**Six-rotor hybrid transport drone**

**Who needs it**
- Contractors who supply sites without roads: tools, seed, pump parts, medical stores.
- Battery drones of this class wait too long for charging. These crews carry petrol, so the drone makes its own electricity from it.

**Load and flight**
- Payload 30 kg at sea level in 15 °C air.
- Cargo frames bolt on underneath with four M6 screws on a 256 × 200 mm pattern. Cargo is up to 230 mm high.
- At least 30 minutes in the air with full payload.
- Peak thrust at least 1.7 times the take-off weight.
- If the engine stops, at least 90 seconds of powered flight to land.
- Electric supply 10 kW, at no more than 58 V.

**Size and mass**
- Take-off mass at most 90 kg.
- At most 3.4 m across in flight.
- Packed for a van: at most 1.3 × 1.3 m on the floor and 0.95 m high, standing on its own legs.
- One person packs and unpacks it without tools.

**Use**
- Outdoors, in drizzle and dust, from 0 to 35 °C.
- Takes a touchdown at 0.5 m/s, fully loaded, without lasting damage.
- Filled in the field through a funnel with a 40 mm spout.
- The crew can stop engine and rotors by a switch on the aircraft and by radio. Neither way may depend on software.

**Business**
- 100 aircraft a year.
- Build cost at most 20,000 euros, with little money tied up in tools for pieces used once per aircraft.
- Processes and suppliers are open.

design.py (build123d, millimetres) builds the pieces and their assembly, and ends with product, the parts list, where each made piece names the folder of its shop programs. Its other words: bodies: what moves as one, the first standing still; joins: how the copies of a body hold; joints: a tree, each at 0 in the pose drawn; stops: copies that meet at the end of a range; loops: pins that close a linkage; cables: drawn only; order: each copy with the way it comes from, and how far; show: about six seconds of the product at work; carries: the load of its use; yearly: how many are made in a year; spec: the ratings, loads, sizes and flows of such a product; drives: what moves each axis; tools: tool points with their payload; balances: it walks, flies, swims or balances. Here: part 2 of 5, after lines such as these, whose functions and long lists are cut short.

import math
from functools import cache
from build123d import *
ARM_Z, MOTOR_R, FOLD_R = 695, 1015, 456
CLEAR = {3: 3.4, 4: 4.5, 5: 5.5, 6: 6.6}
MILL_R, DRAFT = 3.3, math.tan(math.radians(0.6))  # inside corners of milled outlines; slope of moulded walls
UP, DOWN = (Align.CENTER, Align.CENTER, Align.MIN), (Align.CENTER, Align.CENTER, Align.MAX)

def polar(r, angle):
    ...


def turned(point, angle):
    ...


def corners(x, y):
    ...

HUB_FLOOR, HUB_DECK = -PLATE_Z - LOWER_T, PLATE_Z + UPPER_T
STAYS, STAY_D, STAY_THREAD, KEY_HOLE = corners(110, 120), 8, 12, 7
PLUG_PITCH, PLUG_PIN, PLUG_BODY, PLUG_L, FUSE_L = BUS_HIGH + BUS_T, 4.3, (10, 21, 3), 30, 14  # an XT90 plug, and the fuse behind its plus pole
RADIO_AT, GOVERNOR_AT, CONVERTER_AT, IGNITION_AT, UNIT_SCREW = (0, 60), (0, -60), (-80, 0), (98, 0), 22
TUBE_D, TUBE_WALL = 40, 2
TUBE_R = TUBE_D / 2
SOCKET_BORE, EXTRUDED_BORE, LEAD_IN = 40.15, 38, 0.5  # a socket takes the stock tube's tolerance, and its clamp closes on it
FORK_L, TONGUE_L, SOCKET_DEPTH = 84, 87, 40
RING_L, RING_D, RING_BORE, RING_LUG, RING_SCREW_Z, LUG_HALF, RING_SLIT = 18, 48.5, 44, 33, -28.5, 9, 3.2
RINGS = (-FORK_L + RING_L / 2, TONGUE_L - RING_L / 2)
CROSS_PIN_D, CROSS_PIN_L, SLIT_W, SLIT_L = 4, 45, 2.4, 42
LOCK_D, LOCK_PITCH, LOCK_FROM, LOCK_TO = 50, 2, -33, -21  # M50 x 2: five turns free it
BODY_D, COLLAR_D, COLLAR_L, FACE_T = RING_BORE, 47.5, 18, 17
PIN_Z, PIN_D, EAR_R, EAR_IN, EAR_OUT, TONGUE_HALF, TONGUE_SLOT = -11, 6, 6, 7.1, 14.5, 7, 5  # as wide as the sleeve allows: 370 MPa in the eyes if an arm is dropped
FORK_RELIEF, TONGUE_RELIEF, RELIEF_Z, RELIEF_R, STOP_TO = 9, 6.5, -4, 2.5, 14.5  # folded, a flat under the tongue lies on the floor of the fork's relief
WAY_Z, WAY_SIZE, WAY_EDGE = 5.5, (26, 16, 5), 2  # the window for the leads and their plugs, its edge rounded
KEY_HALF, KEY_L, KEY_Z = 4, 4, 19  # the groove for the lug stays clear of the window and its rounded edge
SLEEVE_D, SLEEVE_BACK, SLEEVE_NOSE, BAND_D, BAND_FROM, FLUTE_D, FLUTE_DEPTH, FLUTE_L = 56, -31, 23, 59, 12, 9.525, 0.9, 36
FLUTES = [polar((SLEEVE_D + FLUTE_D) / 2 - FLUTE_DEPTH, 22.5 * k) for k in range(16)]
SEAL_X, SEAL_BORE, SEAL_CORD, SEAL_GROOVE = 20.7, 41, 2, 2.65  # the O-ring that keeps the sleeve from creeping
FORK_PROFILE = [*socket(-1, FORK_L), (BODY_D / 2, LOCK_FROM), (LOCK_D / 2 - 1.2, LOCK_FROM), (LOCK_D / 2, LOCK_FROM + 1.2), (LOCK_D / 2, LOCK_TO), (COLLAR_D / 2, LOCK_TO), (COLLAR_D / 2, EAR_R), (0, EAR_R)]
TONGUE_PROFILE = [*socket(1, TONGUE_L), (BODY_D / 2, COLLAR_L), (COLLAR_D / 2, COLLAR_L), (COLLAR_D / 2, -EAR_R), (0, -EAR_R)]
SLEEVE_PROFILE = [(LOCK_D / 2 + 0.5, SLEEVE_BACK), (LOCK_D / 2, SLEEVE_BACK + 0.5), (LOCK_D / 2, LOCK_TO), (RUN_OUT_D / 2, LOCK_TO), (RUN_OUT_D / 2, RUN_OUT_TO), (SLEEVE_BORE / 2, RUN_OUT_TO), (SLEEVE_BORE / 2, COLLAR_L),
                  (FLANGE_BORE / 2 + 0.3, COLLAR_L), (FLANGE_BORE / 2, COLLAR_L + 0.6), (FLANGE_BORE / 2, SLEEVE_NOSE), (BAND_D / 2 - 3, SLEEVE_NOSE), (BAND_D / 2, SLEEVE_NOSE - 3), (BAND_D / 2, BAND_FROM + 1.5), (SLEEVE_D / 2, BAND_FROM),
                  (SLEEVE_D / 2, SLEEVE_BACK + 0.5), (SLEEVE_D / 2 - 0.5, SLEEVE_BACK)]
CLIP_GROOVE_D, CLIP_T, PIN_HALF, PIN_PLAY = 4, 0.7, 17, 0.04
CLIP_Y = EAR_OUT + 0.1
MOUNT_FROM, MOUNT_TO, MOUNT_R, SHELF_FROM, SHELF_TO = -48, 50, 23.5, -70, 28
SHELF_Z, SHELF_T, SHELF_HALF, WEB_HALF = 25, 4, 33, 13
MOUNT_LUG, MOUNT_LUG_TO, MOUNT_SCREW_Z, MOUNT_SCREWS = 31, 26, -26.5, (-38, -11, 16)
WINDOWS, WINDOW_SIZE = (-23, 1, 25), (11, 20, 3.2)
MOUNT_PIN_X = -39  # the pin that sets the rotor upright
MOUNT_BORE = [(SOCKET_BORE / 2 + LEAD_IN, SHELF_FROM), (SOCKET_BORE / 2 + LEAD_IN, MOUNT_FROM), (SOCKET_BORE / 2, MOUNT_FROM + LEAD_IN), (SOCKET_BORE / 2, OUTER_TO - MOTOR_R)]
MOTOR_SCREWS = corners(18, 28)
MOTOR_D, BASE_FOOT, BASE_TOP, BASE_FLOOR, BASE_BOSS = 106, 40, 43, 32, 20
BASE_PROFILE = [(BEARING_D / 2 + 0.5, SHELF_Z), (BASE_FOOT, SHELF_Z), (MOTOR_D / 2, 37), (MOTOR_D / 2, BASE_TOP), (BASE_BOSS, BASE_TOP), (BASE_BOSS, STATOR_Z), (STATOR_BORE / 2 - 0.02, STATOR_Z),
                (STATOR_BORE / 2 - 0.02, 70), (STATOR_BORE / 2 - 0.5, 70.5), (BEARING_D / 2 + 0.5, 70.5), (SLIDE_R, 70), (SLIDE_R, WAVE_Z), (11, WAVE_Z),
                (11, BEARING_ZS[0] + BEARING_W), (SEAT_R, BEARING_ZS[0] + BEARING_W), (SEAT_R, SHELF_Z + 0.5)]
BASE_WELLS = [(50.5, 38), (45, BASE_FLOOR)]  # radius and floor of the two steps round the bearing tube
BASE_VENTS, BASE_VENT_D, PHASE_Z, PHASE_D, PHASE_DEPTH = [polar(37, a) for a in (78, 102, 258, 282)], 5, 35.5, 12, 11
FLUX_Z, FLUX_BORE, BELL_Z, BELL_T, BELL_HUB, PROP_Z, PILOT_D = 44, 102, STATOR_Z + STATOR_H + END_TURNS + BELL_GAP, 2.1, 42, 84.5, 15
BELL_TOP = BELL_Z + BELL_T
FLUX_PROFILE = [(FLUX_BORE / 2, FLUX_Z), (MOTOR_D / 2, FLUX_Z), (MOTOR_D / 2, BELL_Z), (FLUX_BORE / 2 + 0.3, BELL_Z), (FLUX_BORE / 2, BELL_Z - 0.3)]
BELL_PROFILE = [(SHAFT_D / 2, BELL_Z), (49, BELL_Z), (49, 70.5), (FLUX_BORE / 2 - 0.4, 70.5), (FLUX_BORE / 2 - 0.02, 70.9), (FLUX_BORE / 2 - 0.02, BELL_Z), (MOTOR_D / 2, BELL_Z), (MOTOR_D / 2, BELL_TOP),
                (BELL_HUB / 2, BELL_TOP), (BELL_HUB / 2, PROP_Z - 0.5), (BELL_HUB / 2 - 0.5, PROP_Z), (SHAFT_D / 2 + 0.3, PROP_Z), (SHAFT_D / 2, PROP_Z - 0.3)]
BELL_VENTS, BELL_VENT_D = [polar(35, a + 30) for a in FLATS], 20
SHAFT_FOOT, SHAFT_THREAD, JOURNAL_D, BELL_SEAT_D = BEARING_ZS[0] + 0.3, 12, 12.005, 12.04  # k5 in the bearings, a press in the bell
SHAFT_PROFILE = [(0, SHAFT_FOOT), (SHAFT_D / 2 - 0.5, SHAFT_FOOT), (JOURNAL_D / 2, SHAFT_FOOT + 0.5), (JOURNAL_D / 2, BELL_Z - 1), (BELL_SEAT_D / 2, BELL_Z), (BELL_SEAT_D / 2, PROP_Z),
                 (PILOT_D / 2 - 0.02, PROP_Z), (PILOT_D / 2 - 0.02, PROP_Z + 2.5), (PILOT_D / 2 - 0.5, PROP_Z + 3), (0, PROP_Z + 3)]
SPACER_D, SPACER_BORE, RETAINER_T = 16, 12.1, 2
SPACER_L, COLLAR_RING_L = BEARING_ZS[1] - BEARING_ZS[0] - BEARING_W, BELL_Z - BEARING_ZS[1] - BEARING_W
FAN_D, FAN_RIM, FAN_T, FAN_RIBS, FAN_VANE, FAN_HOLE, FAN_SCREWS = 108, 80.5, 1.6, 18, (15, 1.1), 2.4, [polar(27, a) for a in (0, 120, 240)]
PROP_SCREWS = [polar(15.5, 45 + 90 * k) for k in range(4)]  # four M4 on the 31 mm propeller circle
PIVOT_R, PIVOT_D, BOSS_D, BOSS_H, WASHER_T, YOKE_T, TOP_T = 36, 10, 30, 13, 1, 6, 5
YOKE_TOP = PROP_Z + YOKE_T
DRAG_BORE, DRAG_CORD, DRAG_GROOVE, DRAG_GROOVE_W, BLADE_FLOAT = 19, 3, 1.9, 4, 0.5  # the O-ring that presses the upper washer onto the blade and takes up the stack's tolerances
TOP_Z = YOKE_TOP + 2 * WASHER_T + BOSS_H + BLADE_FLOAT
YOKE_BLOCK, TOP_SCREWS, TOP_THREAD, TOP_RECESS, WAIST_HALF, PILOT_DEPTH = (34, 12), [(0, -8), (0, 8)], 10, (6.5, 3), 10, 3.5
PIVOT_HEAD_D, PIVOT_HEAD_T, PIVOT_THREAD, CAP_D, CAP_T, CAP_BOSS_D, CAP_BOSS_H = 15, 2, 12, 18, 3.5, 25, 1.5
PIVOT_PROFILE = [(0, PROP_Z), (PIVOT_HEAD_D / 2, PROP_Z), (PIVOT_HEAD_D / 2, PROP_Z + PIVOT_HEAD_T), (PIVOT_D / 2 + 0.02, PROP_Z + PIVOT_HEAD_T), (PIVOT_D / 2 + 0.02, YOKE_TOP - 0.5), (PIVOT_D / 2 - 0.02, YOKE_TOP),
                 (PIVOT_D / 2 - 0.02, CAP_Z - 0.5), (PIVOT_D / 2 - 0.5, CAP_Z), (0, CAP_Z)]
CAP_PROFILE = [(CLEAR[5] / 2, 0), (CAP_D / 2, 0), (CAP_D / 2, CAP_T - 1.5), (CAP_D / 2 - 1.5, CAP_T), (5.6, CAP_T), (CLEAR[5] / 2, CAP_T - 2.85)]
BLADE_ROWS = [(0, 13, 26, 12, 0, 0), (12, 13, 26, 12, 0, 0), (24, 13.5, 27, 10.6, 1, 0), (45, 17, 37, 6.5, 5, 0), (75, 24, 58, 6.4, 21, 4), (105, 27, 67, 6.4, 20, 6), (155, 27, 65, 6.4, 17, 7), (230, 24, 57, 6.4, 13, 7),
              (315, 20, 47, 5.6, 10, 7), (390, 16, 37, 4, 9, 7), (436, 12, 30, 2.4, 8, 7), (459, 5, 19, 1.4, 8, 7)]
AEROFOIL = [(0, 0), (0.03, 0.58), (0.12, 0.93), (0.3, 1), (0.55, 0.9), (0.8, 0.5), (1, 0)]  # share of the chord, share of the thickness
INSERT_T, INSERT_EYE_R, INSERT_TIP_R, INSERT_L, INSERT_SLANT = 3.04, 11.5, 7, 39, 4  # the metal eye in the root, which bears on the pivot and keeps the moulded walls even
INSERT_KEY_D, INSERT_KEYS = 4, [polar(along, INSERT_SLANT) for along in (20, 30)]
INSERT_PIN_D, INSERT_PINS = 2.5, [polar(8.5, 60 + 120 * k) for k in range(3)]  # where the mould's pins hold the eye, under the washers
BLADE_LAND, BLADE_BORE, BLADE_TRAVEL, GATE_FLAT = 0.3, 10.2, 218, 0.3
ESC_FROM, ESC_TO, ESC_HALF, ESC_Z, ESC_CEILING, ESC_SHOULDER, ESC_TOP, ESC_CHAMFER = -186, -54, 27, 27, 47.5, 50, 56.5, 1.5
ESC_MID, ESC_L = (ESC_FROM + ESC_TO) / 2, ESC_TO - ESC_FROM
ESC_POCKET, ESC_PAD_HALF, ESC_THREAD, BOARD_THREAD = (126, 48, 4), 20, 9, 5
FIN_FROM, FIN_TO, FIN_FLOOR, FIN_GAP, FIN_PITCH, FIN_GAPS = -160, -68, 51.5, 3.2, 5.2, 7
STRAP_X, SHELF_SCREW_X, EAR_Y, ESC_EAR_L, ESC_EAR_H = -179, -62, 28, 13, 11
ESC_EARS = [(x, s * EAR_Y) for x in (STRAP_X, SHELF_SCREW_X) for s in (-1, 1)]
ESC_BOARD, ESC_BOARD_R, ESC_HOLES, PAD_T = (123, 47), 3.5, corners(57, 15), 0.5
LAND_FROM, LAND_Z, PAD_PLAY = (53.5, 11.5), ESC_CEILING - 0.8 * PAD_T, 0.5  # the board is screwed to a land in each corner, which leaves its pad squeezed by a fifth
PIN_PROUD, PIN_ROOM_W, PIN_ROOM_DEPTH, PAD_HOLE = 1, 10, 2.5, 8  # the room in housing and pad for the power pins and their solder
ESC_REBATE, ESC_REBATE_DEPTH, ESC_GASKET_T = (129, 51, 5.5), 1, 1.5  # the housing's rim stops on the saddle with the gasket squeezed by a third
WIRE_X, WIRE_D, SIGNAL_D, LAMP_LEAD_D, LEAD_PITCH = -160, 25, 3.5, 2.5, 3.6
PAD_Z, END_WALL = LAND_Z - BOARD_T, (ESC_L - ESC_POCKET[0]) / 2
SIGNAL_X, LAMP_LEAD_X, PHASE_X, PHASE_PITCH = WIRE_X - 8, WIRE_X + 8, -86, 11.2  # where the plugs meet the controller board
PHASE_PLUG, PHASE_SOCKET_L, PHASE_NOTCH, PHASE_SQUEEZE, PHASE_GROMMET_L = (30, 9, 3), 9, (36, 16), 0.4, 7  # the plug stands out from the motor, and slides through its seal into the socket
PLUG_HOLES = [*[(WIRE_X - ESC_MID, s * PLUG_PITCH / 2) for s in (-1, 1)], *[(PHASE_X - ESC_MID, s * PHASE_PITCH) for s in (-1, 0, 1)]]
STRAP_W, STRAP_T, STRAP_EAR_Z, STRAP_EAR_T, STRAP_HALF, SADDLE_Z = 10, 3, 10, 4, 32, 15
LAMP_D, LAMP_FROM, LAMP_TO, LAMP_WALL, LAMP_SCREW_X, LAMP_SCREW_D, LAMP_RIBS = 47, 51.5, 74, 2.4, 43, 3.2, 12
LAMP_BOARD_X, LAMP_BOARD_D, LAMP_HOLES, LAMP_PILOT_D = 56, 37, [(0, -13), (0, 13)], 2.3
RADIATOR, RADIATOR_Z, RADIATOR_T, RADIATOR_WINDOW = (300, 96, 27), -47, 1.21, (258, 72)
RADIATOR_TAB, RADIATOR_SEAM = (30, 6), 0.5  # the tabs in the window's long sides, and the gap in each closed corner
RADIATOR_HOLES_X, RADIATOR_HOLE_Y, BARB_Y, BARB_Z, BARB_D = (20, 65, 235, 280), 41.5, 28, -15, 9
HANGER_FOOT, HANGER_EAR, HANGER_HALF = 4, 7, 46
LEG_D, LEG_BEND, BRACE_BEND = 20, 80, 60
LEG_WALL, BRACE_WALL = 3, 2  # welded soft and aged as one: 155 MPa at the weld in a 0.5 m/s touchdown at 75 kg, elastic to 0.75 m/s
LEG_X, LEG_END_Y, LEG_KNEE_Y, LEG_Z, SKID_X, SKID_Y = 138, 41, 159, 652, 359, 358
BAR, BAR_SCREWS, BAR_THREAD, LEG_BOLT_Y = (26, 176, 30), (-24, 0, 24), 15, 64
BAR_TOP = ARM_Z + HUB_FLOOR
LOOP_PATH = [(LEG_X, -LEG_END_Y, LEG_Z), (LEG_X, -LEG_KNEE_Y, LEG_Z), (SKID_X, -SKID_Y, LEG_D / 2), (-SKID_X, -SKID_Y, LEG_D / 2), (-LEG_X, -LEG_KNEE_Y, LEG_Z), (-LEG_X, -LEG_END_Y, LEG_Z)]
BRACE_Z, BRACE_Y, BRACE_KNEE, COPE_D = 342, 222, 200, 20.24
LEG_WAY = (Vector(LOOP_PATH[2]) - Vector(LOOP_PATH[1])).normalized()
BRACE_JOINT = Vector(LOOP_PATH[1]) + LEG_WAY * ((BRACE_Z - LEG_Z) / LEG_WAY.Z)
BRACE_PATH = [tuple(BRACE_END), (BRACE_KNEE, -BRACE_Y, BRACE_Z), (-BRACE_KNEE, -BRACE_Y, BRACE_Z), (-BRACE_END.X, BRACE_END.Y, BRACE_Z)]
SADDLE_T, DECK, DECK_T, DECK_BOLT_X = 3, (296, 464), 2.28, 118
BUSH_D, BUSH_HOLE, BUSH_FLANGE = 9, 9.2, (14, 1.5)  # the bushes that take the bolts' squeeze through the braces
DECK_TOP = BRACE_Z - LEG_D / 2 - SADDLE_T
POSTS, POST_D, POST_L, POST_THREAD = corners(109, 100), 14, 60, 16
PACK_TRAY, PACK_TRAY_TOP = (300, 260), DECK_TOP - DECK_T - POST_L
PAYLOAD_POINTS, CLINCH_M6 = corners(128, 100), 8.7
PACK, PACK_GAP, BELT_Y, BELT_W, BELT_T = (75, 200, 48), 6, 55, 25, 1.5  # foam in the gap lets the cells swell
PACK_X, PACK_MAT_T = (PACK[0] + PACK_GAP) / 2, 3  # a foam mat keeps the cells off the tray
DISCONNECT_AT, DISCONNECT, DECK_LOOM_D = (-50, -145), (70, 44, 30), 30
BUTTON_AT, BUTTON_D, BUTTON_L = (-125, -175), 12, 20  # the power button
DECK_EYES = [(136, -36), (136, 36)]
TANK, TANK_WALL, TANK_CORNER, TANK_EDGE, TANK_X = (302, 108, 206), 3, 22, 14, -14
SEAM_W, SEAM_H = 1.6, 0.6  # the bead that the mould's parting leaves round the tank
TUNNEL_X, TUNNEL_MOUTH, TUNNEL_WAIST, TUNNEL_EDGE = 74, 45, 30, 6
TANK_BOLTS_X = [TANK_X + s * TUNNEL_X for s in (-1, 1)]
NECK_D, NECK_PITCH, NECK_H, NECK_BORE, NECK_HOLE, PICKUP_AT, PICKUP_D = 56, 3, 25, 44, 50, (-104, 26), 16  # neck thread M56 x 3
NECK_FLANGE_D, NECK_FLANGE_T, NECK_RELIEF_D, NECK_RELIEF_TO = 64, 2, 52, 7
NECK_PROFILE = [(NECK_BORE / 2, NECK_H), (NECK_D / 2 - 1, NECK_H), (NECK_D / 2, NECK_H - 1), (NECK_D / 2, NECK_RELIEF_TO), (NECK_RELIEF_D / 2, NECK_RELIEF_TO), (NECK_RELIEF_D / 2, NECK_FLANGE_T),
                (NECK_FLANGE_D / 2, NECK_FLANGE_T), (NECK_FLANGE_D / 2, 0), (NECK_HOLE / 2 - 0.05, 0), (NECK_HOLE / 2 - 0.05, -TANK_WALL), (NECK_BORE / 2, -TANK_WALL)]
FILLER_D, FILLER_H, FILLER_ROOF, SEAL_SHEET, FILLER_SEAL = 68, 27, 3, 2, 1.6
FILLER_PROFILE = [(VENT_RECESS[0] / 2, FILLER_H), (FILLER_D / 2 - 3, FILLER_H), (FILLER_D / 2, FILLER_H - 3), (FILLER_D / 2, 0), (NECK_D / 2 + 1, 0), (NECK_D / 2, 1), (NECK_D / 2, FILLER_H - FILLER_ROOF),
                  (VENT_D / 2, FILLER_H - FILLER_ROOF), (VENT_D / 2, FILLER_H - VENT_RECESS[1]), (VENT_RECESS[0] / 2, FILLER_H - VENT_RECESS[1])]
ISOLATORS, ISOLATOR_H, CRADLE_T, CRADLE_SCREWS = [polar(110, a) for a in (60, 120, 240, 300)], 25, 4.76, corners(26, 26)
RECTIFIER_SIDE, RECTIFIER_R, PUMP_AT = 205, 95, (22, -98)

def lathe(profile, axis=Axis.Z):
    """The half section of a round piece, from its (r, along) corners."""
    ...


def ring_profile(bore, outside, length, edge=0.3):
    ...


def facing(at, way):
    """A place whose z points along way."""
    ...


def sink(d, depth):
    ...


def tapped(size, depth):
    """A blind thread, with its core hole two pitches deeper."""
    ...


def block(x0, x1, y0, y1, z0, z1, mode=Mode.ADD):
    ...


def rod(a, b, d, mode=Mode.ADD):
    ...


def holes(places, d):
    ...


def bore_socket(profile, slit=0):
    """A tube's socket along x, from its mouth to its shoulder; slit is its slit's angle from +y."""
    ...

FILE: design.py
def knuckle(y0, y1):
    """An ear round the hinge pin, between two planes."""
    with BuildPart(mode=Mode.PRIVATE) as ear:
        rod((0, y0, PIN_Z), (0, y1, PIN_Z), 2 * EAR_R)
    return ear.part


def lead_way():
    """The section of the window through a hinge half."""
    with BuildSketch(Plane.YZ, mode=Mode.PRIVATE) as way:
        with Locations((0, WAY_Z)):
            RectangleRounded(*WAY_SIZE)
    return way.sketch


def flared_way(way):
    """That window from the face inward, with the round on its edge."""
    with BuildPart(mode=Mode.PRIVATE) as wall:
        block(0, way * (FACE_T + 1), -LOCK_D, LOCK_D, -LOCK_D, LOCK_D)
        extrude(lead_way(), amount=2 * FACE_T, both=True, mode=Mode.SUBTRACT)
        fillet(wall.faces().sort_by(Axis.X)[min(way, 0)].inner_wires()[0].edges(), WAY_EDGE)
    with BuildPart(mode=Mode.PRIVATE) as window:
        block(0, way * (FACE_T + 1), -LOCK_D, LOCK_D, -LOCK_D, LOCK_D)
        add(wall.part, mode=Mode.SUBTRACT)
    return window.part


def finish_hinge_half(way, length, ring):
    """The window, the pin hole, and the socket's slit and cross hole."""
    add(flared_way(way), mode=Mode.SUBTRACT)
    rod((0, -LOCK_D, PIN_Z), (0, LOCK_D, PIN_Z), PIN_D, Mode.SUBTRACT)
    rod((ring, -LOCK_D, 0), (ring, LOCK_D, 0), CROSS_PIN_D, Mode.SUBTRACT)
    with BuildSketch(mode=Mode.PRIVATE) as slit:
        with Locations((way * length, 0)):
            SlotOverall(2 * SLIT_L, SLIT_W)
    extrude(slit.sketch, amount=-LOCK_D, mode=Mode.SUBTRACT)


def knuckle_room(x, half, slots):
    """What is milled from the face of a hinge half: beside its ears, under them, and slots (from y, to y) for the other half's."""
    with BuildSketch(Plane.YZ.offset(x), mode=Mode.PRIVATE) as room:
        with Locations(*[(s * (half + 15), RELIEF_Z - 15) for s in (-1, 1)]):
            RectangleRounded(30, 30, RELIEF_R)
        with Locations((0, PIN_Z - EAR_R - 7)):
            Rectangle(40, 14)
        for y0, y1 in slots:
            with Locations(((y0 + y1) / 2, WAY_Z - 15)):
                Rectangle(y1 - y0, 30)
    return room.sketch


FORK_ROOM = (EAR_OUT, [(-EAR_IN, EAR_IN)])
TONGUE_ROOM = (TONGUE_HALF, [(-TONGUE_HALF - TONGUE_SLOT, -TONGUE_HALF), (TONGUE_HALF, TONGUE_HALF + TONGUE_SLOT)])


def lug_groove():
    with BuildSketch(Plane.YZ.offset(-KEY_L - 0.5), mode=Mode.PRIVATE) as groove:
        with Locations((0, KEY_Z - MILL_R + 10)):
            RectangleRounded(2 * KEY_HALF + 0.1, 20, MILL_R)
    return groove.sketch


def make_hinge_fork():
    with BuildPart() as fork:
        revolve(lathe(FORK_PROFILE, Axis.X), Axis.X)
        with BuildPart(mode=Mode.SUBTRACT):  # the face, round the two ears
            block(0, EAR_R + 1, -LOCK_D, LOCK_D, -LOCK_D, LOCK_D)
            add([knuckle(EAR_IN, EAR_OUT), knuckle(-EAR_OUT, -EAR_IN)], mode=Mode.SUBTRACT)
        extrude(knuckle_room(-FORK_RELIEF, *FORK_ROOM), amount=FORK_RELIEF + EAR_R, dir=(1, 0, 0), mode=Mode.SUBTRACT)
        extrude(lug_groove(), amount=KEY_L + 1, dir=(1, 0, 0), mode=Mode.SUBTRACT)
        finish_hinge_half(-1, FORK_L, RINGS[0])
    return fork.part


def make_hinge_tongue():
    with BuildPart() as tongue:
        revolve(lathe(TONGUE_PROFILE, Axis.X), Axis.X)
        with BuildSketch(Plane.YZ.offset(SEAL_X)):
            Circle(COLLAR_D / 2)
            Circle(SEAL_BORE / 2, mode=Mode.SUBTRACT)
        extrude(amount=SEAL_GROOVE / 2, both=True, mode=Mode.SUBTRACT)
        with BuildPart(mode=Mode.SUBTRACT):  # the face, round the tongue and the lug
            block(-EAR_R - 1, 0, -LOCK_D, LOCK_D, -LOCK_D, LOCK_D)
            add(knuckle(-TONGUE_HALF, TONGUE_HALF), mode=Mode.SUBTRACT)
            block(-KEY_L, 0, -KEY_HALF, KEY_HALF, KEY_Z, LOCK_D, Mode.SUBTRACT)
        extrude(knuckle_room(TONGUE_RELIEF, *TONGUE_ROOM), amount=TONGUE_RELIEF + EAR_R, dir=(-1, 0, 0), mode=Mode.SUBTRACT)
        block(0, STOP_TO, -LOCK_D, LOCK_D, -LOCK_D, PIN_Z - FORK_RELIEF, Mode.SUBTRACT)  # the stop
        finish_hinge_half(1, TONGUE_L, RINGS[1])
    return tongue.part


def make_lock_sleeve():
    with BuildPart() as sleeve:
        revolve(lathe(SLEEVE_PROFILE, Axis.X), Axis.X)
        with BuildSketch(Plane.YZ.offset(SLEEVE_BACK)):
            with Locations(*FLUTES):
                Circle(FLUTE_D / 2)
        extrude(amount=FLUTE_L, mode=Mode.SUBTRACT)
    return sleeve.part


PIN_PROFILE = [(0, -PIN_HALF), ((PIN_D - PIN_PLAY) / 2 - 0.4, -PIN_HALF), ((PIN_D - PIN_PLAY) / 2, 0.4 - PIN_HALF), ((PIN_D - PIN_PLAY) / 2, PIN_HALF - 0.4), ((PIN_D - PIN_PLAY) / 2 - 0.4, PIN_HALF), (0, PIN_HALF)]
CLIP_GROOVE_FROM, CLIP_GROOVE_W = CLIP_Y - 0.05, 0.8


def make_hinge_pin():
    with BuildPart() as pin:
        revolve(lathe(PIN_PROFILE), Axis.Z)
        with BuildSketch(*[Plane.XY.offset(z) for z in (CLIP_GROOVE_FROM, -CLIP_GROOVE_FROM - CLIP_GROOVE_W)]):
            Circle(PIN_D)
            Circle(CLIP_GROOVE_D / 2, mode=Mode.SUBTRACT)
        extrude(amount=CLIP_GROOVE_W, mode=Mode.SUBTRACT)
    return pin.part


def clamp_screw_hole(x, z):
    """Clear through the near lug, tapped in the far one."""
    rod((x, -LUG_HALF, z), (x, 0, z), CLEAR[4], Mode.SUBTRACT)
    rod((x, 0, z), (x, LUG_HALF, z), 4, Mode.SUBTRACT)


def make_clamp_ring():
    with BuildPart() as ring:
        with BuildSketch(Plane.YZ) as section:
            Circle(RING_D / 2)
            with Locations((0, 10 - RING_LUG)):
                RectangleRounded(2 * LUG_HALF, 20, 1)
            fillet([v for v in section.vertices() if abs(math.hypot(v.X, v.Y) - RING_D / 2) < 0.01 and v.Y < -1], MILL_R)
            Circle(RING_BORE / 2, mode=Mode.SUBTRACT)
            with Locations((0, -RING_LUG)):
                Rectangle(RING_SLIT, RING_LUG, mode=Mode.SUBTRACT)
        extrude(amount=RING_L / 2, both=True)
        clamp_screw_hole(0, RING_SCREW_Z)
        rod((0, -RING_D, 0), (0, RING_D, 0), CROSS_PIN_D, Mode.SUBTRACT)
    return ring.part


# ================================================================ motor pod
def mount_section():
    with BuildSketch(mode=Mode.PRIVATE) as section:
        Circle(MOUNT_R)
        with Locations((0, SHELF_Z - SHELF_T / 2)):
            RectangleRounded(2 * SHELF_HALF, SHELF_T, 0.8)
        with Locations((0, SHELF_Z - 6)):
            Rectangle(2 * WEB_HALF, 10)
        with Locations((0, 8 - MOUNT_LUG)):
            RectangleRounded(2 * LUG_HALF, 16, 1)
        Circle(EXTRUDED_BORE / 2, mode=Mode.SUBTRACT)
    return section.sketch


def shelf_trim():
    """What is cut from the shelf outboard of the motor's foot."""
    with BuildSketch(mode=Mode.PRIVATE) as trim:
        with Locations(*[(MOUNT_TO, s * (WEB_HALF + 15)) for s in (-1, 1)]):
            RectangleRounded(2 * (MOUNT_TO - SHELF_TO), 30, 7)
    return trim.sketch


def make_motor_mount():
    with BuildPart() as mount:
        extrude(Plane.YZ.offset(SHELF_FROM) * mount_section(), amount=MOUNT_TO - SHELF_FROM)
        bore_socket(MOUNT_BORE, -90)
        block(SHELF_FROM, MOUNT_FROM, -SHELF_HALF, SHELF_HALF, -MOUNT_LUG, SHELF_Z - SHELF_T, Mode.SUBTRACT)
        block(MOUNT_LUG_TO, MOUNT_TO, -SHELF_HALF, SHELF_HALF, -MOUNT_LUG, -MOUNT_R, Mode.SUBTRACT)
        block(MOUNT_FROM, MOUNT_TO, -SLIT_W / 2, SLIT_W / 2, -MOUNT_LUG, 0, Mode.SUBTRACT)
        extrude(Pos(0, 0, SHELF_Z) * shelf_trim(), amount=-SHELF_T - 0.5, mode=Mode.SUBTRACT)
        with BuildSketch(Plane.XZ):
            with Locations(*[(x, 0) for x in WINDOWS]):
                RectangleRounded(*WINDOW_SIZE)
            with Locations((LAMP_SCREW_X, 0)):
                Circle(LAMP_SCREW_D / 2)
            with Locations((MOUNT_PIN_X, 0)):
                Circle(CROSS_PIN_D / 2)
        extrude(amount=MOUNT_R + 1, both=True, mode=Mode.SUBTRACT)
        with Locations(*[(*p, SHELF_Z) for p in MOTOR_SCREWS]):
            sink(CLEAR[4], SHELF_T)
        with Locations(*[(*p, SHELF_Z) for p in ESC_EARS[2:]]):
            sink(CLEAR[3], SHELF_T)
        for x in MOUNT_SCREWS:
            clamp_screw_hole(x, MOUNT_SCREW_Z)
    return mount.part


def make_motor_base():
    with BuildPart() as base:
        revolve(lathe(BASE_PROFILE), Axis.Z)
        for r, floor in BASE_WELLS:
            with BuildSketch(Plane.XY.offset(floor)):
                Circle(r)
                Circle(BASE_BOSS, mode=Mode.SUBTRACT)
            extrude(amount=BASE_TOP - floor, mode=Mode.SUBTRACT)
        with Locations(*[(*p, BASE_FLOOR) for p in MOTOR_SCREWS]):
            sink(4, 8)
        with Locations(*[(*p, BASE_FLOOR) for p in BASE_VENTS]):
            sink(BASE_VENT_D, 8)
        with Locations(facing((-MOTOR_D / 2, 0, PHASE_Z), (-1, 0, 0))):
            sink(PHASE_D, PHASE_DEPTH)
            with Locations((0, 0, -PHASE_DEPTH)):
                Cone(0, PHASE_D / 2, 0.3 * PHASE_D, align=DOWN, mode=Mode.SUBTRACT)
    return base.part


def make_motor_shaft():
    with BuildPart() as shaft:
        revolve(lathe(SHAFT_PROFILE), Axis.Z)
        with Locations(facing((0, 0, SHAFT_FOOT), (0, 0, -1))):
            tapped(5, SHAFT_THREAD)
    return shaft.part


def turned_ring(profile):
    with BuildPart(mode=Mode.PRIVATE) as ring:
        revolve(lathe(profile), Axis.Z)
    return ring.part


SPACER_PROFILE, BELL_SPACER_PROFILE, RETAINER_PROFILE = ring_profile(SPACER_BORE, SPACER_D, SPACER_L), ring_profile(SPACER_BORE, SPACER_D, COLLAR_RING_L), ring_profile(CLEAR[5], SPACER_D, RETAINER_T)


def make_bearing_spacer():
    return turned_ring(SPACER_PROFILE)


def make_bell_spacer():
    return turned_ring(BELL_SPACER_PROFILE)


def make_shaft_retainer():
    return turned_ring(RETAINER_PROFILE)


def make_flux_ring():
    return turned_ring(FLUX_PROFILE)


def make_pivot_cap():
    return turned_ring(CAP_PROFILE)


def make_rotor_bell():
    with BuildPart() as bell:
        revolve(lathe(BELL_PROFILE), Axis.Z)
        with BuildSketch(Plane.XY.offset(BELL_Z)):
            for places, d in ((BELL_VENTS, BELL_VENT_D), (PROP_SCREWS, 4), (FAN_SCREWS, FAN_HOLE)):
                with Locations(*places):
                    Circle(d / 2)
        extrude(amount=PROP_Z - BELL_Z, mode=Mode.SUBTRACT)
    return bell.part


FAN_EYE, FAN_TOP = BELL_HUB / 2 + 0.2, PROP_Z - 0.6
FAN_PROFILE = [(FAN_EYE, FAN_TOP), (30, FAN_TOP), (FAN_D / 2 - 0.6, FAN_RIM), (FAN_D / 2, FAN_RIM - 0.6), (FAN_D / 2, FAN_RIM - FAN_T), (30, FAN_TOP - FAN_T), (FAN_EYE, FAN_TOP - FAN_T)]


def make_fan_cover():
    with BuildPart() as fan:
        with BuildSketch(Plane.XY.offset(BELL_TOP)):
            with PolarLocations(MOTOR_D / 2 - FAN_VANE[0] / 2, FAN_RIBS, 15):
                Rectangle(*FAN_VANE)
            with Locations(*FAN_SCREWS):
                Circle(2.2)
        extrude(amount=FAN_TOP - BELL_TOP, taper=-0.6)
        revolve(lathe([(0, PROP_Z), (FAN_D / 2, PROP_Z), *FAN_PROFILE[4:], (0, FAN_TOP - FAN_T)]), Axis.Z, mode=Mode.SUBTRACT)
        revolve(lathe(FAN_PROFILE), Axis.Z)
        with Locations(*[facing((*p, BELL_TOP), (0, 0, -1)) for p in FAN_SCREWS]):
            sink(1.7, 5.2)
    return fan.part


def make_propeller_yoke():
    with BuildPart() as yoke:
        with BuildSketch(Plane.XY.offset(PROP_Z)) as plan:
            SlotCenterToCenter(2 * PIVOT_R, BOSS_D, rotation=90)
            Circle(BELL_HUB / 2)
            fillet([v for v in plan.vertices() if abs(math.hypot(v.X, v.Y) - BELL_HUB / 2) < 0.01 and abs(v.Y) > 1], 6)
        extrude(amount=YOKE_T)
        with BuildSketch(Plane.XY.offset(YOKE_TOP)):
            RectangleRounded(YOKE_BLOCK[1], YOKE_BLOCK[0], 3)
        extrude(amount=TOP_Z - YOKE_TOP)
        with Locations(*[(*p, YOKE_TOP) for p in PROP_SCREWS]):
            sink(CLEAR[4], YOKE_T)
        with Locations(*[(*p, TOP_Z) for p in TOP_SCREWS]):
            tapped(3, TOP_THREAD)
        with Locations(*[facing((0, s * PIVOT_R, PROP_Z), (0, 0, -1)) for s in (-1, 1)]):
            sink(PIVOT_D, YOKE_T)
            sink(PIVOT_HEAD_D + 1, PIVOT_HEAD_T)
        with Locations(facing((0, 0, PROP_Z), (0, 0, -1))):
            sink(PILOT_D, PILOT_DEPTH)
    return yoke.part


def make_propeller_plate():
    with BuildPart() as plate:
        with BuildSketch(Plane.XY.offset(TOP_Z)) as plan:
            Rectangle(2 * WAIST_HALF, 2 * PIVOT_R)
            with Locations((0, -PIVOT_R), (0, PIVOT_R)):
                Circle(BOSS_D / 2)
            fillet([v for v in plan.vertices() if abs(abs(v.X) - WAIST_HALF) < 0.01], 20)
            holes([(0, -PIVOT_R), (0, PIVOT_R)], PIVOT_D)
            holes(TOP_SCREWS, CLEAR[3])
        extrude(amount=TOP_T)
        with BuildSketch(Plane.XY.offset(TOP_Z + TOP_T)):
            with Locations((0, -PIVOT_R), (0, PIVOT_R)):
                Circle(CAP_BOSS_D / 2)
                Circle(PIVOT_D / 2, mode=Mode.SUBTRACT)
        extrude(amount=CAP_BOSS_H)
        with Locations(*[(*p, TOP_Z + TOP_T) for p in TOP_SCREWS]):
            sink(*TOP_RECESS)
        with BuildSketch(Plane.XY.offset(TOP_Z)):
            with Locations((0, -PIVOT_R), (0, PIVOT_R)):
                Circle((DRAG_BORE + DRAG_CORD + DRAG_GROOVE_W) / 2)
                Circle((DRAG_BORE + DRAG_CORD - DRAG_GROOVE_W) / 2, mode=Mode.SUBTRACT)
        extrude(amount=DRAG_GROOVE, mode=Mode.SUBTRACT)
    return plate.part


def make_pivot_pin():
    with BuildPart() as pin:
        revolve(lathe(PIVOT_PROFILE), Axis.Z)
        with Locations((0, 0, PIVOT_PROFILE[-1][1])):
            tapped(5, PIVOT_THREAD)
    return pin.part


def make_friction_washer():
    with BuildPart() as washer:
        with BuildSketch():
            Circle(BOSS_D / 2 - 1)
            Circle(BLADE_BORE / 2, mode=Mode.SUBTRACT)
        extrude(amount=WASHER_T)
    return washer.part


def blade_skin(row, side):
    """The back (1) or face (-1) of the blade at one station, from the leading edge."""
    x, lead, chord, thick, pitch, rise = row
    camber = min(pitch, 8) * 0.018 * chord
    points = [Vector(x, lead - chord * s, rise + (lead / 2 - chord * s) * math.tan(math.radians(pitch)) + camber * s * (1 - s) + side * (BLADE_LAND + (thick / 2 - BLADE_LAND) * t)) for s, t in AEROFOIL]
    return Edge.make_spline(points, parameters=[math.sqrt(s) for s, _ in AEROFOIL])


def blade_form():
    with BuildPart(mode=Mode.PRIVATE) as form:
        skins = [(blade_skin(row, 1), blade_skin(row, -1)) for row in BLADE_ROWS]
        loft([Face(Wire([back, Edge.make_line(back @ 1, face @ 1), face, Edge.make_line(face @ 0, back @ 0)])) for back, face in skins])
    return form.part


def make_blade_insert():
    """An eye with a tapered tang; the blade is moulded round it, and keys into its holes."""
    tip, lean = Vector(polar(INSERT_L, INSERT_SLANT)), math.degrees(math.acos((INSERT_EYE_R - INSERT_TIP_R) / INSERT_L))
    with BuildPart() as insert:
        with BuildSketch():
            Circle(INSERT_EYE_R)
            with Locations(tip):
                Circle(INSERT_TIP_R)
            Polygon(*[polar(INSERT_EYE_R, INSERT_SLANT + s * lean) for s in (1, -1)], *[tip + polar(INSERT_TIP_R, INSERT_SLANT + s * lean) for s in (-1, 1)], align=None)
            holes([(0, 0)], BLADE_BORE)
            holes(INSERT_KEYS, INSERT_KEY_D)
        extrude(amount=INSERT_T)
    return insert.part

def blade_blank():
    with BuildPart(mode=Mode.PRIVATE) as blank:
        add(blade_form())
        with BuildSketch():
            Circle(BOSS_D / 2)
        extrude(amount=BOSS_H / 2, both=True, taper=1)
        split(bisect_by=Plane.YZ.offset(GATE_FLAT - BOSS_D / 2))  # where the gate is cut off
        with BuildSketch():
            Circle(BLADE_BORE / 2)
            with Locations(*INSERT_PINS):
                Circle(INSERT_PIN_D / 2)
        extrude(amount=BOSS_H / 2, both=True, taper=-0.6, mode=Mode.SUBTRACT)
    return blank.part


def make_anticlockwise_blade():
    with BuildPart() as blade:
        add(blade_blank())
        add(Pos(0, 0, -INSERT_T / 2) * make_blade_insert(), mode=Mode.SUBTRACT)
    return blade.part


def make_clockwise_blade():
    with BuildPart() as blade:
        add(mirror(make_anticlockwise_blade(), Plane.XZ, mode=Mode.PRIVATE))
    return blade.part


def controller_plan():
    with BuildSketch(mode=Mode.PRIVATE) as plan:
        with Locations((ESC_MID, 0)):
            RectangleRounded(ESC_L, 2 * ESC_HALF, 2)
    return plan.sketch


def controller_foot():
    """The plan with an ear at each corner."""
    with BuildSketch(mode=Mode.PRIVATE) as foot:
        with Locations((ESC_MID, 0)):
            Rectangle(ESC_L, 2 * STRAP_HALF)
        with Locations((ESC_MID, -ESC_HALF - 10), (ESC_MID, ESC_HALF + 10)):
            RectangleRounded(ESC_L - 2 * ESC_EAR_L, 20, MILL_R, mode=Mode.SUBTRACT)
        fillet([v for v in foot.vertices() if abs(v.Y) > STRAP_HALF - 0.01], 1)
    return foot.sketch


ESC_BOARD_SCREWS = [(ESC_MID + x, y) for x, y in ESC_HOLES]


def gasket_room(play=0):
    with BuildSketch(mode=Mode.PRIVATE) as room:
        with Locations((ESC_MID, 0)):
            RectangleRounded(ESC_REBATE[0] - play, ESC_REBATE[1] - play, ESC_REBATE[2])
    return room.sketch


def pad_room():
    """The ceiling between the four lands."""
    with BuildSketch(mode=Mode.PRIVATE) as room:
        with Locations((ESC_MID, 0)):
            RectangleRounded(2 * LAND_FROM[0], ESC_POCKET[1], MILL_R)
            RectangleRounded(ESC_POCKET[0], 2 * LAND_FROM[1], MILL_R)
    return room.sketch


def pin_rooms():
    with BuildSketch(mode=Mode.PRIVATE) as rooms:
        for x, span in ((WIRE_X, PLUG_PITCH), (PHASE_X, 2 * PHASE_PITCH)):
            with Locations((x, 0)):
                SlotCenterToCenter(span, PIN_ROOM_W, rotation=90)
    return rooms.sketch


def make_controller_housing():
    with BuildPart() as housing:
        extrude(Pos(0, 0, ESC_Z) * controller_plan(), amount=ESC_SHOULDER - ESC_Z)
        extrude(Pos(0, 0, ESC_Z) * controller_foot(), amount=ESC_EAR_H)
        with Locations(*[(ESC_MID, s * ESC_HALF, ESC_SHOULDER) for s in (-1, 1)]):
            Box(ESC_L, ESC_CHAMFER * math.sqrt(2), ESC_CHAMFER * math.sqrt(2), rotation=(45, 0, 0), mode=Mode.SUBTRACT)
        with BuildSketch(Plane.XY.offset(ESC_SHOULDER)):
            with Locations((ESC_MID, 0)):
                RectangleRounded(ESC_L - 2, 2 * ESC_PAD_HALF, 3)
        extrude(amount=ESC_TOP - ESC_SHOULDER)
        with BuildSketch(Plane.XY.offset(FIN_FLOOR)):
            with Locations(((FIN_FROM + FIN_TO) / 2, 0)):
                with GridLocations(0, FIN_PITCH, 1, FIN_GAPS):
                    SlotOverall(FIN_TO - FIN_FROM, FIN_GAP)
        extrude(amount=ESC_TOP - FIN_FLOOR, mode=Mode.SUBTRACT)
        with BuildSketch(Plane.XY.offset(ESC_Z)):
            with Locations((ESC_MID, 0)):
                RectangleRounded(*ESC_POCKET)
        extrude(amount=LAND_Z - ESC_Z, mode=Mode.SUBTRACT)
        extrude(Pos(0, 0, ESC_Z) * gasket_room(), amount=ESC_REBATE_DEPTH, mode=Mode.SUBTRACT)
        extrude(Pos(0, 0, LAND_Z) * pad_room(), amount=ESC_CEILING - LAND_Z, mode=Mode.SUBTRACT)
        extrude(Pos(0, 0, ESC_CEILING) * pin_rooms(), amount=PIN_ROOM_DEPTH, mode=Mode.SUBTRACT)
        block(ESC_TO - 5, ESC_TO, -PHASE_NOTCH[0] / 2, PHASE_NOTCH[0] / 2, ESC_Z, ESC_Z + PHASE_NOTCH[1], Mode.SUBTRACT)
        with Locations(*[facing((*p, ESC_Z), (0, 0, -1)) for p in ESC_EARS]):
            tapped(3, ESC_THREAD)
        with Locations(*[facing((*p, LAND_Z), (0, 0, -1)) for p in ESC_BOARD_SCREWS]):
            tapped(3, BOARD_THREAD)
    return housing.part


def make_controller_saddle():
    with BuildPart() as saddle:
        with BuildSketch(Plane.XY.offset(SHELF_Z)):  # two bosses, and the ribs that sit on the tube: between them, and under the gasket's middle
            with Locations(*ESC_EARS[:2]):
                Circle(3.6)
            with Locations((STRAP_X, 0)):
                Rectangle(2.2, 2 * EAR_Y)
            with Locations((ESC_MID, 0)):
                Rectangle(2.2, TUBE_D)
        extrude(amount=SADDLE_Z - SHELF_Z, taper=0.6)
        rod((ESC_FROM, 0, 0), (ESC_TO, 0, 0), TUBE_D, Mode.SUBTRACT)
        with BuildSketch(Plane.XY.offset(SHELF_Z)):
            with Locations(*[((ESC_FROM + SHELF_FROM) / 2 + 7, s * (ESC_HALF - 1.5)) for s in (-1, 1)]):
                Rectangle(SHELF_FROM - ESC_FROM - 15, 2)
            with Locations((ESC_MID, 0)):
                Rectangle(2, 2 * ESC_HALF - 3)
        extrude(amount=-SHELF_T, taper=0.6)
        with BuildSketch(Plane.XY.offset(SHELF_Z)):  # lines the hole in the tube
            with Locations((WIRE_X, 0)):
                Circle(WIRE_D / 2 - 0.1)
        extrude(amount=SADDLE_Z - SHELF_Z, taper=1)
        extrude(Pos(0, 0, SHELF_Z) * controller_foot(), amount=ESC_Z - SHELF_Z)
        with BuildSketch(Plane.XY.offset(SADDLE_Z)):
            with Locations((WIRE_X, 0)):
                Circle(WIRE_D / 2 - 1.3)
            with Locations(*ESC_EARS):
                Circle(CLEAR[3] / 2 + 0.2)
        extrude(amount=ESC_Z - SADDLE_Z, taper=1, mode=Mode.SUBTRACT)
    return saddle.part


def make_controller_gasket():
    """It covers the saddle, and shuts the port to the tube round the power plug and the two thin leads."""
    with BuildPart() as gasket:
        with BuildSketch():
            add(gasket_room(0.4))
            with Locations((WIRE_X, 0)):
                RectangleRounded(*PLUG_BODY, mode=Mode.SUBTRACT)
                Rectangle(LAMP_LEAD_X - SIGNAL_X, 0.4, mode=Mode.SUBTRACT)
            holes([(SIGNAL_X, 0)], SIGNAL_D)
            holes([(LAMP_LEAD_X, 0)], LAMP_LEAD_D)
        extrude(amount=ESC_GASKET_T)
    return gasket.part


def make_lead_seal():
    """A frame in the housing's notch that grips the motor's plug."""
    with BuildPart() as seal:
        with BuildSketch():
            width, height, r = PHASE_PLUG
            with Locations((0, ESC_Z + (ESC_REBATE_DEPTH + PHASE_NOTCH[1]) / 2 - PHASE_Z)):
                Rectangle(PHASE_NOTCH[0], PHASE_NOTCH[1] - ESC_REBATE_DEPTH)
            RectangleRounded(width - 2 * PHASE_SQUEEZE, height - 2 * PHASE_SQUEEZE, r - PHASE_SQUEEZE, mode=Mode.SUBTRACT)
        extrude(amount=END_WALL)
    return seal.part


def pad_corners():
    """The board's outline less its four lands, as (x, y, radius)."""
    (end, side), (x, y) = (size / 2 for size in ESC_BOARD), (at - PAD_PLAY for at in LAND_FROM)
    quarter = [(end, y, ESC_BOARD_R), (x, y, 1), (x, side, ESC_BOARD_R)]
    return [(i * u, j * v, r) for i, j in ((1, 1), (-1, 1), (-1, -1), (1, -1)) for u, v, r in quarter[::i * j]]


def make_thermal_pad():
    with BuildPart() as pad:
        with BuildSketch() as plan:
            Polygon(*[corner[:2] for corner in pad_corners()], align=None)
            for x, y, r in pad_corners():
                fillet(plan.vertices().sort_by_distance((x, y))[0], r)
            holes(PLUG_HOLES, PAD_HOLE)
        extrude(amount=PAD_T)
    return pad.part


def make_tube_strap():
    with BuildPart() as strap:
        with BuildSketch(Plane.YZ) as section:
            top = STRAP_EAR_Z + STRAP_EAR_T
            with Locations((0, TUBE_R)):
                SlotCenterToCenter(TUBE_D, TUBE_D + 2 * STRAP_T, rotation=90)
            with Locations((0, STRAP_EAR_Z + TUBE_R)):
                Rectangle(2 * STRAP_HALF, TUBE_D)
            with Locations((0, TUBE_R)):
                SlotCenterToCenter(TUBE_D, TUBE_D, rotation=90, mode=Mode.SUBTRACT)
            with Locations((0, top + TUBE_D)):
                Rectangle(2 * STRAP_HALF, 2 * TUBE_D, mode=Mode.SUBTRACT)
            fillet([v for v in section.vertices() if abs(abs(v.X) - TUBE_R - STRAP_T) < 0.01 and abs(v.Y - STRAP_EAR_Z) < 0.01], 1.6)
        extrude(amount=STRAP_W / 2, both=True)
        with Locations((0, -EAR_Y, top), (0, EAR_Y, top)):
            sink(CLEAR[3], STRAP_EAR_T)
    return strap.part


LAMP_STUB_D = LAMP_D - 2 * LAMP_WALL


def lamp_holder(cross_holes):
    with BuildPart(mode=Mode.PRIVATE) as holder:
        plug, stub, wall, back, web = EXTRUDED_BORE / 2 - 0.2, LAMP_STUB_D / 2 - 0.2, 2, MOUNT_TO - 13, MOUNT_TO - 0.5
        revolve(lathe([(plug - wall, back), (plug - 0.6, back), (plug - 0.15, back + 0.5), (plug, MOUNT_TO), (LAMP_D / 2, MOUNT_TO), (LAMP_D / 2, LAMP_FROM), (stub, LAMP_FROM), (stub - 0.1, LAMP_BOARD_X - 0.5),
                       (stub - 0.5, LAMP_BOARD_X), (stub - wall - 1.2, LAMP_BOARD_X), (stub - wall - 1.3, LAMP_FROM), (7, LAMP_FROM), (7, web), (plug - wall - 0.15, web)], Axis.X), Axis.X)
        with BuildSketch(Plane.YZ.offset(LAMP_FROM)):
            with Locations(*LAMP_HOLES):
                Circle(2.3)
        extrude(amount=LAMP_BOARD_X - LAMP_FROM, taper=0.6)
        with BuildSketch(Plane.YZ.offset(web)):  # pads for the two screws in its side
            with Locations((3.6 - plug, 0), (plug - 3.6, 0)):
                Rectangle(5.2, 5.5)
        extrude(amount=back + 2 - web, taper=0.6)
        with Locations(*[facing((LAMP_BOARD_X, 0, z), (1, 0, 0)) for _, z in LAMP_HOLES]):
            sink(1.7, 5.2)
        if cross_holes:
            rod((LAMP_SCREW_X, -TUBE_R, 0), (LAMP_SCREW_X, TUBE_R, 0), cross_holes, Mode.SUBTRACT)
    return holder.part


def make_lamp_holder():
    return lamp_holder(LAMP_PILOT_D)


def lens_form(wall):
    """The lens from outside (no wall), or the room in it."""
    length = LAMP_TO - LAMP_FROM - wall
    with BuildPart(mode=Mode.PRIVATE) as form:
        Cone(LAMP_D / 2 - wall, LAMP_D / 2 - wall - length * 0.04, length, align=UP)
        fillet(form.edges().group_by(Axis.Z)[-1], 6 - wall)
        if not wall:
            with PolarLocations(LAMP_D / 2 + 1.2, LAMP_RIBS):  # flutes that deepen toward the tip
                with Locations((0, 0, 3)):
                    Cone(1, 3.6, length - 2, align=UP, mode=Mode.SUBTRACT)
            for r, count in ((0, 1), (7, 6), (13.5, LAMP_RIBS)):  # dimples that spread the light
                with PolarLocations(r, count):
                    with Locations((0, 0, length - 0.8)):
                        Cone(1.4, 3.2, 1, align=UP, mode=Mode.SUBTRACT)
    return form.part


def make_lamp_lens():
    with BuildPart() as lens:
        add(lens_form(0))
        add(lens_form(LAMP_WALL), mode=Mode.SUBTRACT)
    return lens.part


# ================================================================ radiators
RADIATOR_HOLES = [(x, s * RADIATOR_HOLE_Y) for x in RADIATOR_HOLES_X for s in (-1, 1)]
RADIATOR_RELIEF, BARB_NOTCH = 3, BARB_D + 3


def radiator_window():
    with BuildSketch(mode=Mode.PRIVATE) as window:
        with Locations((RADIATOR[0] / 2, 0)):
            RectangleRounded(*RADIATOR_WINDOW, 3)
            with GridLocations(0, RADIATOR_WINDOW[1], 1, 2):
                RectangleRounded(RADIATOR_TAB[0], 2 * RADIATOR_TAB[1], 2, mode=Mode.SUBTRACT)
    return window.sketch


def make_radiator_housing():
    length, width, height = RADIATOR
    t = RADIATOR_T
    with BuildPart() as housing:
        for plane, span, run in ((Plane.YZ.offset(length / 2), width, length), (Plane.XZ.shift_origin((length / 2, 0, 0)), length, width)):  # two folded channels, one across the other
            with BuildSketch(plane):
                with Locations((0, -height)):
                    RectangleRounded(span, 2 * height, 2 * t)
                    RectangleRounded(span - 2 * t, 2 * (height - t), t, mode=Mode.SUBTRACT)
                with Locations((0, -2 * height)):
                    Rectangle(span, 2 * height, mode=Mode.SUBTRACT)
            extrude(amount=run / 2 - RADIATOR_RELIEF, both=True)
        with BuildSketch(Plane.XY.offset(-RADIATOR_RELIEF)):  # below the bends the flanges run on into the corners
            with Locations((length / 2, 0)):
                with GridLocations(0, width - t, 1, 2):
                    Rectangle(length, t)
                with GridLocations(length - t, 0, 2, 1):
                    Rectangle(t, width - 2 * (t + RADIATOR_SEAM))
        extrude(amount=RADIATOR_RELIEF - height)
        with BuildSketch():
            add(radiator_window())
            with Locations(*RADIATOR_HOLES):
                Circle(CLEAR[3] / 2)
        extrude(amount=-t, mode=Mode.SUBTRACT)
        with BuildSketch(Plane.YZ):
            with Locations((-BARB_Y, BARB_Z - 10), (BARB_Y, BARB_Z - 10)):
                SlotCenterToCenter(20, BARB_NOTCH, rotation=90)
        extrude(amount=t, mode=Mode.SUBTRACT)
    return housing.part


def make_radiator_hanger():
    with BuildPart() as hanger:
        with BuildSketch(Plane.YZ) as section:
            foot = RADIATOR_Z + HANGER_FOOT
            half = [(0, -SADDLE_Z), (STRAP_HALF, -SADDLE_Z), (STRAP_HALF, -SADDLE_Z - HANGER_EAR), (19, -SADDLE_Z - HANGER_EAR), (35, foot), (HANGER_HALF, foot), (HANGER_HALF, RADIATOR_Z), (30, RADIATOR_Z), (13, -27), (0, -27)]
            Polygon(*[(-y, z) for y, z in half[1:-1]], *half[-2:0:-1], align=None)
            fillet([v for v in section.vertices() if abs(v.X) in (19, 35, 13)], MILL_R)
            Circle(TUBE_R, mode=Mode.SUBTRACT)
        extrude(amount=STRAP_W / 2, both=True)
        with Locations((0, -EAR_Y, -SADDLE_Z), (0, EAR_Y, -SADDLE_Z)):
            sink(3, HANGER_EAR)
        with Locations((0, -RADIATOR_HOLE_Y, foot), (0, RADIATOR_HOLE_Y, foot)):
            sink(CLEAR[3], HANGER_FOOT)
    return hanger.part


# ================================================================ landing gear, deck and tank
def bent_tube(points, radius, wall):
    with BuildPart(mode=Mode.PRIVATE) as tube:
        with BuildLine() as path:
            at = Vector(points[0])
            for a, b, c in zip(map(Vector, points), map(Vector, points[1:]), map(Vector, points[2:])):
                into, out = (b - a).normalized(), (c - b).normalized()
                tangent = radius * math.tan(math.radians(into.get_angle(out)) / 2)
                Line(at, b - into * tangent)
                at = TangentArc(b - into * tangent, b + out * tangent, tangent=into) @ 1
            Line(at, points[-1])
        with BuildSketch(Plane(origin=points[0], z_dir=Vector(points[1]) - Vector(points[0]))):
            Circle(LEG_D / 2)
            Circle(LEG_D / 2 - wall, mode=Mode.SUBTRACT)
        sweep(path=path.wire())
    return tube.part


def make_landing_loop():
    with BuildPart() as loop:
        add(bent_tube(LOOP_PATH, LEG_BEND, LEG_WALL))
        rod((-LEG_X - LEG_D, -LEG_BOLT_Y, LEG_Z), (LEG_X + LEG_D, -LEG_BOLT_Y, LEG_Z), CLEAR[5], Mode.SUBTRACT)
    return loop.part


BRACE_COPES = [(Vector(s * BRACE_JOINT.X, BRACE_JOINT.Y, BRACE_Z), Vector(s * LEG_WAY.X, LEG_WAY.Y, LEG_WAY.Z)) for s in (-1, 1)]


def make_loop_brace():
    with BuildPart() as brace:
        add(bent_tube(BRACE_PATH, BRACE_BEND, BRACE_WALL))
        for at, way in BRACE_COPES:
            rod(at - way * LEG_D, at + way * LEG_D, COPE_D, Mode.SUBTRACT)
        with Locations(*[(s * DECK_BOLT_X, -BRACE_Y, BRACE_Z + LEG_D) for s in (-1, 1)]):
            sink(BUSH_HOLE, 2 * LEG_D)
        with Locations(*[facing((x, -BRACE_Y - LEG_D, BRACE_Z), (0, -1, 0)) for x in TANK_BOLTS_X]):
            sink(BUSH_HOLE, 2 * LEG_D)
    return brace.part


BUSH_PROFILE = [(CLEAR[6] / 2, -LEG_D - SADDLE_T), (BUSH_D / 2 - 0.4, -LEG_D - SADDLE_T), (BUSH_D / 2, 0.4 - LEG_D - SADDLE_T), (BUSH_D / 2, 0), (BUSH_FLANGE[0] / 2, 0), (BUSH_FLANGE[0] / 2, BUSH_FLANGE[1]), (CLEAR[6] / 2, BUSH_FLANGE[1])]


def make_brace_bush():
    return turned_ring(BUSH_PROFILE)


LEG_BORE, LEG_BORE_DEPTH, BAR_AXIS = LEG_D + 0.1, BAR[1] / 2 - LEG_END_Y, LEG_Z - BAR_TOP


def make_leg_socket():
    with BuildPart() as bar:
        Box(*BAR, align=DOWN)
        with Locations(*[facing((0, s * BAR[1] / 2, BAR_AXIS), (0, s, 0)) for s in (-1, 1)]):
            sink(LEG_BORE, LEG_BORE_DEPTH)
            Cone(LEG_BORE / 2, LEG_BORE / 2 + 0.5, 0.5, align=DOWN, mode=Mode.SUBTRACT)
        with Locations(*[facing((BAR[0] / 2, s * LEG_BOLT_Y, BAR_AXIS), (1, 0, 0)) for s in (-1, 1)]):
            sink(CLEAR[5], BAR[0])
        with Locations(*[(0, y, 0) for y in BAR_SCREWS]):
            tapped(6, BAR_THREAD)
    return bar.part


DECK_BOLTS = corners(DECK_BOLT_X, BRACE_Y)
DISCONNECT_SCREWS = [(DISCONNECT_AT[0] + s * UNIT_SCREW, DISCONNECT_AT[1]) for s in (-1, 1)]


def make_deck():
    with BuildPart() as deck:
        with BuildSketch():
            RectangleRounded(*DECK, 8)
            holes(DECK_BOLTS + POSTS, CLEAR[6])
            holes(STAYS, CLEAR[4])
            holes(DECK_EYES, CLEAR[5])
            holes(DISCONNECT_SCREWS, CLEAR[3])
            holes([BUTTON_AT], BUTTON_D + 0.2)
            holes([DISCONNECT_AT], DECK_LOOM_D)
        extrude(amount=DECK_T)
    return deck.part


BELT_HALF = PACK_X + PACK[0] / 2


def make_battery_tray():
    with BuildPart() as tray:
        with BuildSketch():
            RectangleRounded(*PACK_TRAY, 3)
            holes(POSTS, CLEAR[6])
            holes(PAYLOAD_POINTS, CLINCH_M6)
            with Locations(*corners(BELT_HALF + 2, BELT_Y)):
                SlotOverall(BELT_W + 6, 4, rotation=90, mode=Mode.SUBTRACT)
            with Locations(*[(s * PACK_X, 0) for s in (-1, 1)]):
                RectangleRounded(48, 64, 10, mode=Mode.SUBTRACT)
        extrude(amount=DECK_T)
    return tray.part


def make_pack_mat():
    with BuildPart() as mat:
        with BuildSketch():
            RectangleRounded(2 * BELT_HALF, PACK[1], 4)
        extrude(amount=PACK_MAT_T)
    return mat.part


def make_pack_spacer():
    with BuildPart() as spacer:
        with BuildSketch():
            RectangleRounded(PACK[2] - 4, PACK[1] - 20, 4)
        extrude(amount=PACK_GAP)
    return spacer.part


POST_PROFILE = ring_profile(0, POST_D, POST_L, 0.5)
STAY_L = ARM_Z + HUB_FLOOR - DECK_TOP


def make_tray_post():
    with BuildPart() as post:
        revolve(lathe(POST_PROFILE), Axis.Z)
        with Locations((0, 0, POST_L), facing((0, 0, 0), (0, 0, -1))):
            tapped(6, POST_THREAD)
    return post.part


def make_deck_stay():
    with BuildPart() as stay:
        Cylinder(STAY_D / 2, STAY_L, align=UP)
        with Locations((0, 0, STAY_L), facing((0, 0, 0), (0, 0, -1))):
            tapped(4, STAY_THREAD)
    return stay.part


def make_deck_saddle():
    with BuildPart() as saddle:
        with BuildSketch():
            RectangleRounded(24, 18, 3)
            Circle(BUSH_D / 2 + 0.25, mode=Mode.SUBTRACT)
        extrude(amount=SADDLE_T + 4)
        rod((-20, 0, SADDLE_T + LEG_D / 2), (20, 0, SADDLE_T + LEG_D / 2), LEG_D, Mode.SUBTRACT)
    return saddle.part


def tunnel_r(depth):
    """The radius of a tunnel through the tank, so far from its waist."""
    return (TUNNEL_WAIST + (TUNNEL_MOUTH - TUNNEL_WAIST) * depth / (TANK[1] / 2)) / 2


def tank_form(wall):
    length, width, height = TANK
    with BuildPart(mode=Mode.PRIVATE) as form:
        with BuildSketch(Plane.XZ):
            RectangleRounded(length - 2 * wall, height - 2 * wall, TANK_CORNER - wall)
        extrude(amount=width / 2 - wall, both=True, taper=1)
        fillet(form.edges().group_by(Axis.Y)[0] + form.edges().group_by(Axis.Y)[-1], TANK_EDGE - wall)
        with Locations(*[facing((x, 0, 0), (0, s, 0)) for x in (-TUNNEL_X, TUNNEL_X) for s in (-1, 1)]):
            Cone(tunnel_r(0) + wall, tunnel_r(width / 2) + wall, width / 2, align=UP, mode=Mode.SUBTRACT)
        fillet([e for e in form.edges().filter_by(GeomType.CIRCLE) if abs(e.arc_center.Y) > 10 and abs(abs(e.arc_center.X) - TUNNEL_X) < 0.01], TUNNEL_EDGE - wall)
    return form.part


def tank_outside():
    with BuildPart(mode=Mode.PRIVATE) as outside:
        length, _, height = TANK
        with BuildSketch(Plane.XZ):
            RectangleRounded(length + 2 * SEAM_H, height + 2 * SEAM_H, TANK_CORNER + SEAM_H)
            RectangleRounded(length - TANK_WALL, height - TANK_WALL, TANK_CORNER, mode=Mode.SUBTRACT)
            with Locations((0, height / 2)):  # it stops short of the neck's flange
                Rectangle(NECK_FLANGE_D + 4, 2 * TANK_WALL, mode=Mode.SUBTRACT)
        extrude(amount=SEAM_W / 2, both=True, taper=5)
        add(tank_form(0))
    return outside.part


def make_fuel_tank():
    with BuildPart() as tank:
        add(tank_outside())
        add(tank_form(TANK_WALL), mode=Mode.SUBTRACT)
        with Locations((0, 0, TANK[2] / 2)):
            sink(NECK_HOLE, 10)
        with Locations((*PICKUP_AT, TANK[2] / 2)):
            sink(PICKUP_D, 10)
    return tank.part


def make_tank_neck():
    return turned_ring(NECK_PROFILE)


FILLER_FLUTES, FILLER_FLUTE_L, FILLER_THREAD = [polar((FILLER_D + FLUTE_D) / 2 - 1.5, a) for a in range(0, 360, 20)], 20, 18


def make_filler_cap():
    with BuildPart() as cap:
        revolve(lathe(FILLER_PROFILE), Axis.Z)
        with BuildSketch(Plane.XY.offset(FILLER_H)):
            with Locations(*FILLER_FLUTES):
                Circle(FLUTE_D / 2)
        extrude(amount=-FILLER_FLUTE_L, mode=Mode.SUBTRACT)
    return cap.part


def make_filler_seal():
    with BuildPart() as seal:
        with BuildSketch():
            Circle(NECK_D / 2 - 0.2)
            Circle(NECK_BORE / 2, mode=Mode.SUBTRACT)
        extrude(amount=SEAL_SHEET)
    return seal.part


CONE_FROM, CONE_TO = 4, 13  # from the waist of a tunnel


def make_tank_cone():
    return turned_ring([(CLEAR[6] / 2, CONE_FROM), (tunnel_r(CONE_FROM), CONE_FROM), (tunnel_r(CONE_TO), CONE_TO), (CLEAR[6] / 2, CONE_TO)])


def make_tank_saddle():
    with BuildPart() as saddle:
        face = TANK[1] / 2 + SADDLE_T
        revolve(lathe([(CLEAR[6] / 2, -CONE_FROM), (8, -CONE_FROM), (8, 24), (tunnel_r(24), 24), (tunnel_r(42), 42), (12, 46), (12, face + 4), (CLEAR[6] / 2, face + 4)]), Axis.Z)  # its nose meets the cone
        rod((0, 0, face - SADDLE_T), (0, 0, face + 4), BUSH_D + 0.5, Mode.SUBTRACT)
        rod((-20, 0, face + LEG_D / 2), (20, 0, face + LEG_D / 2), LEG_D, Mode.SUBTRACT)
    return saddle.part


# ================================================================ engine mounts, generator and silencer
def make_engine_cradle():
    with BuildPart() as cradle:
        with BuildSketch() as plan:
            RectangleRounded(72, 84, 8)
            for angle in (60, 120):
                SlotCenterToCenter(220, 30, rotation=angle)
            holes(ISOLATORS + CRADLE_SCREWS, CLEAR[6])
            Circle(16, mode=Mode.SUBTRACT)
        extrude(amount=CRADLE_T)
    return cradle.part


RECTIFIER_SCREWS = [turned((RECTIFIER_R, s * UNIT_SCREW), RECTIFIER_SIDE) for s in (-1, 1)]
PUMP_SCREWS = [(PUMP_AT[0] + s * 12, PUMP_AT[1]) for s in (-1, 1)]
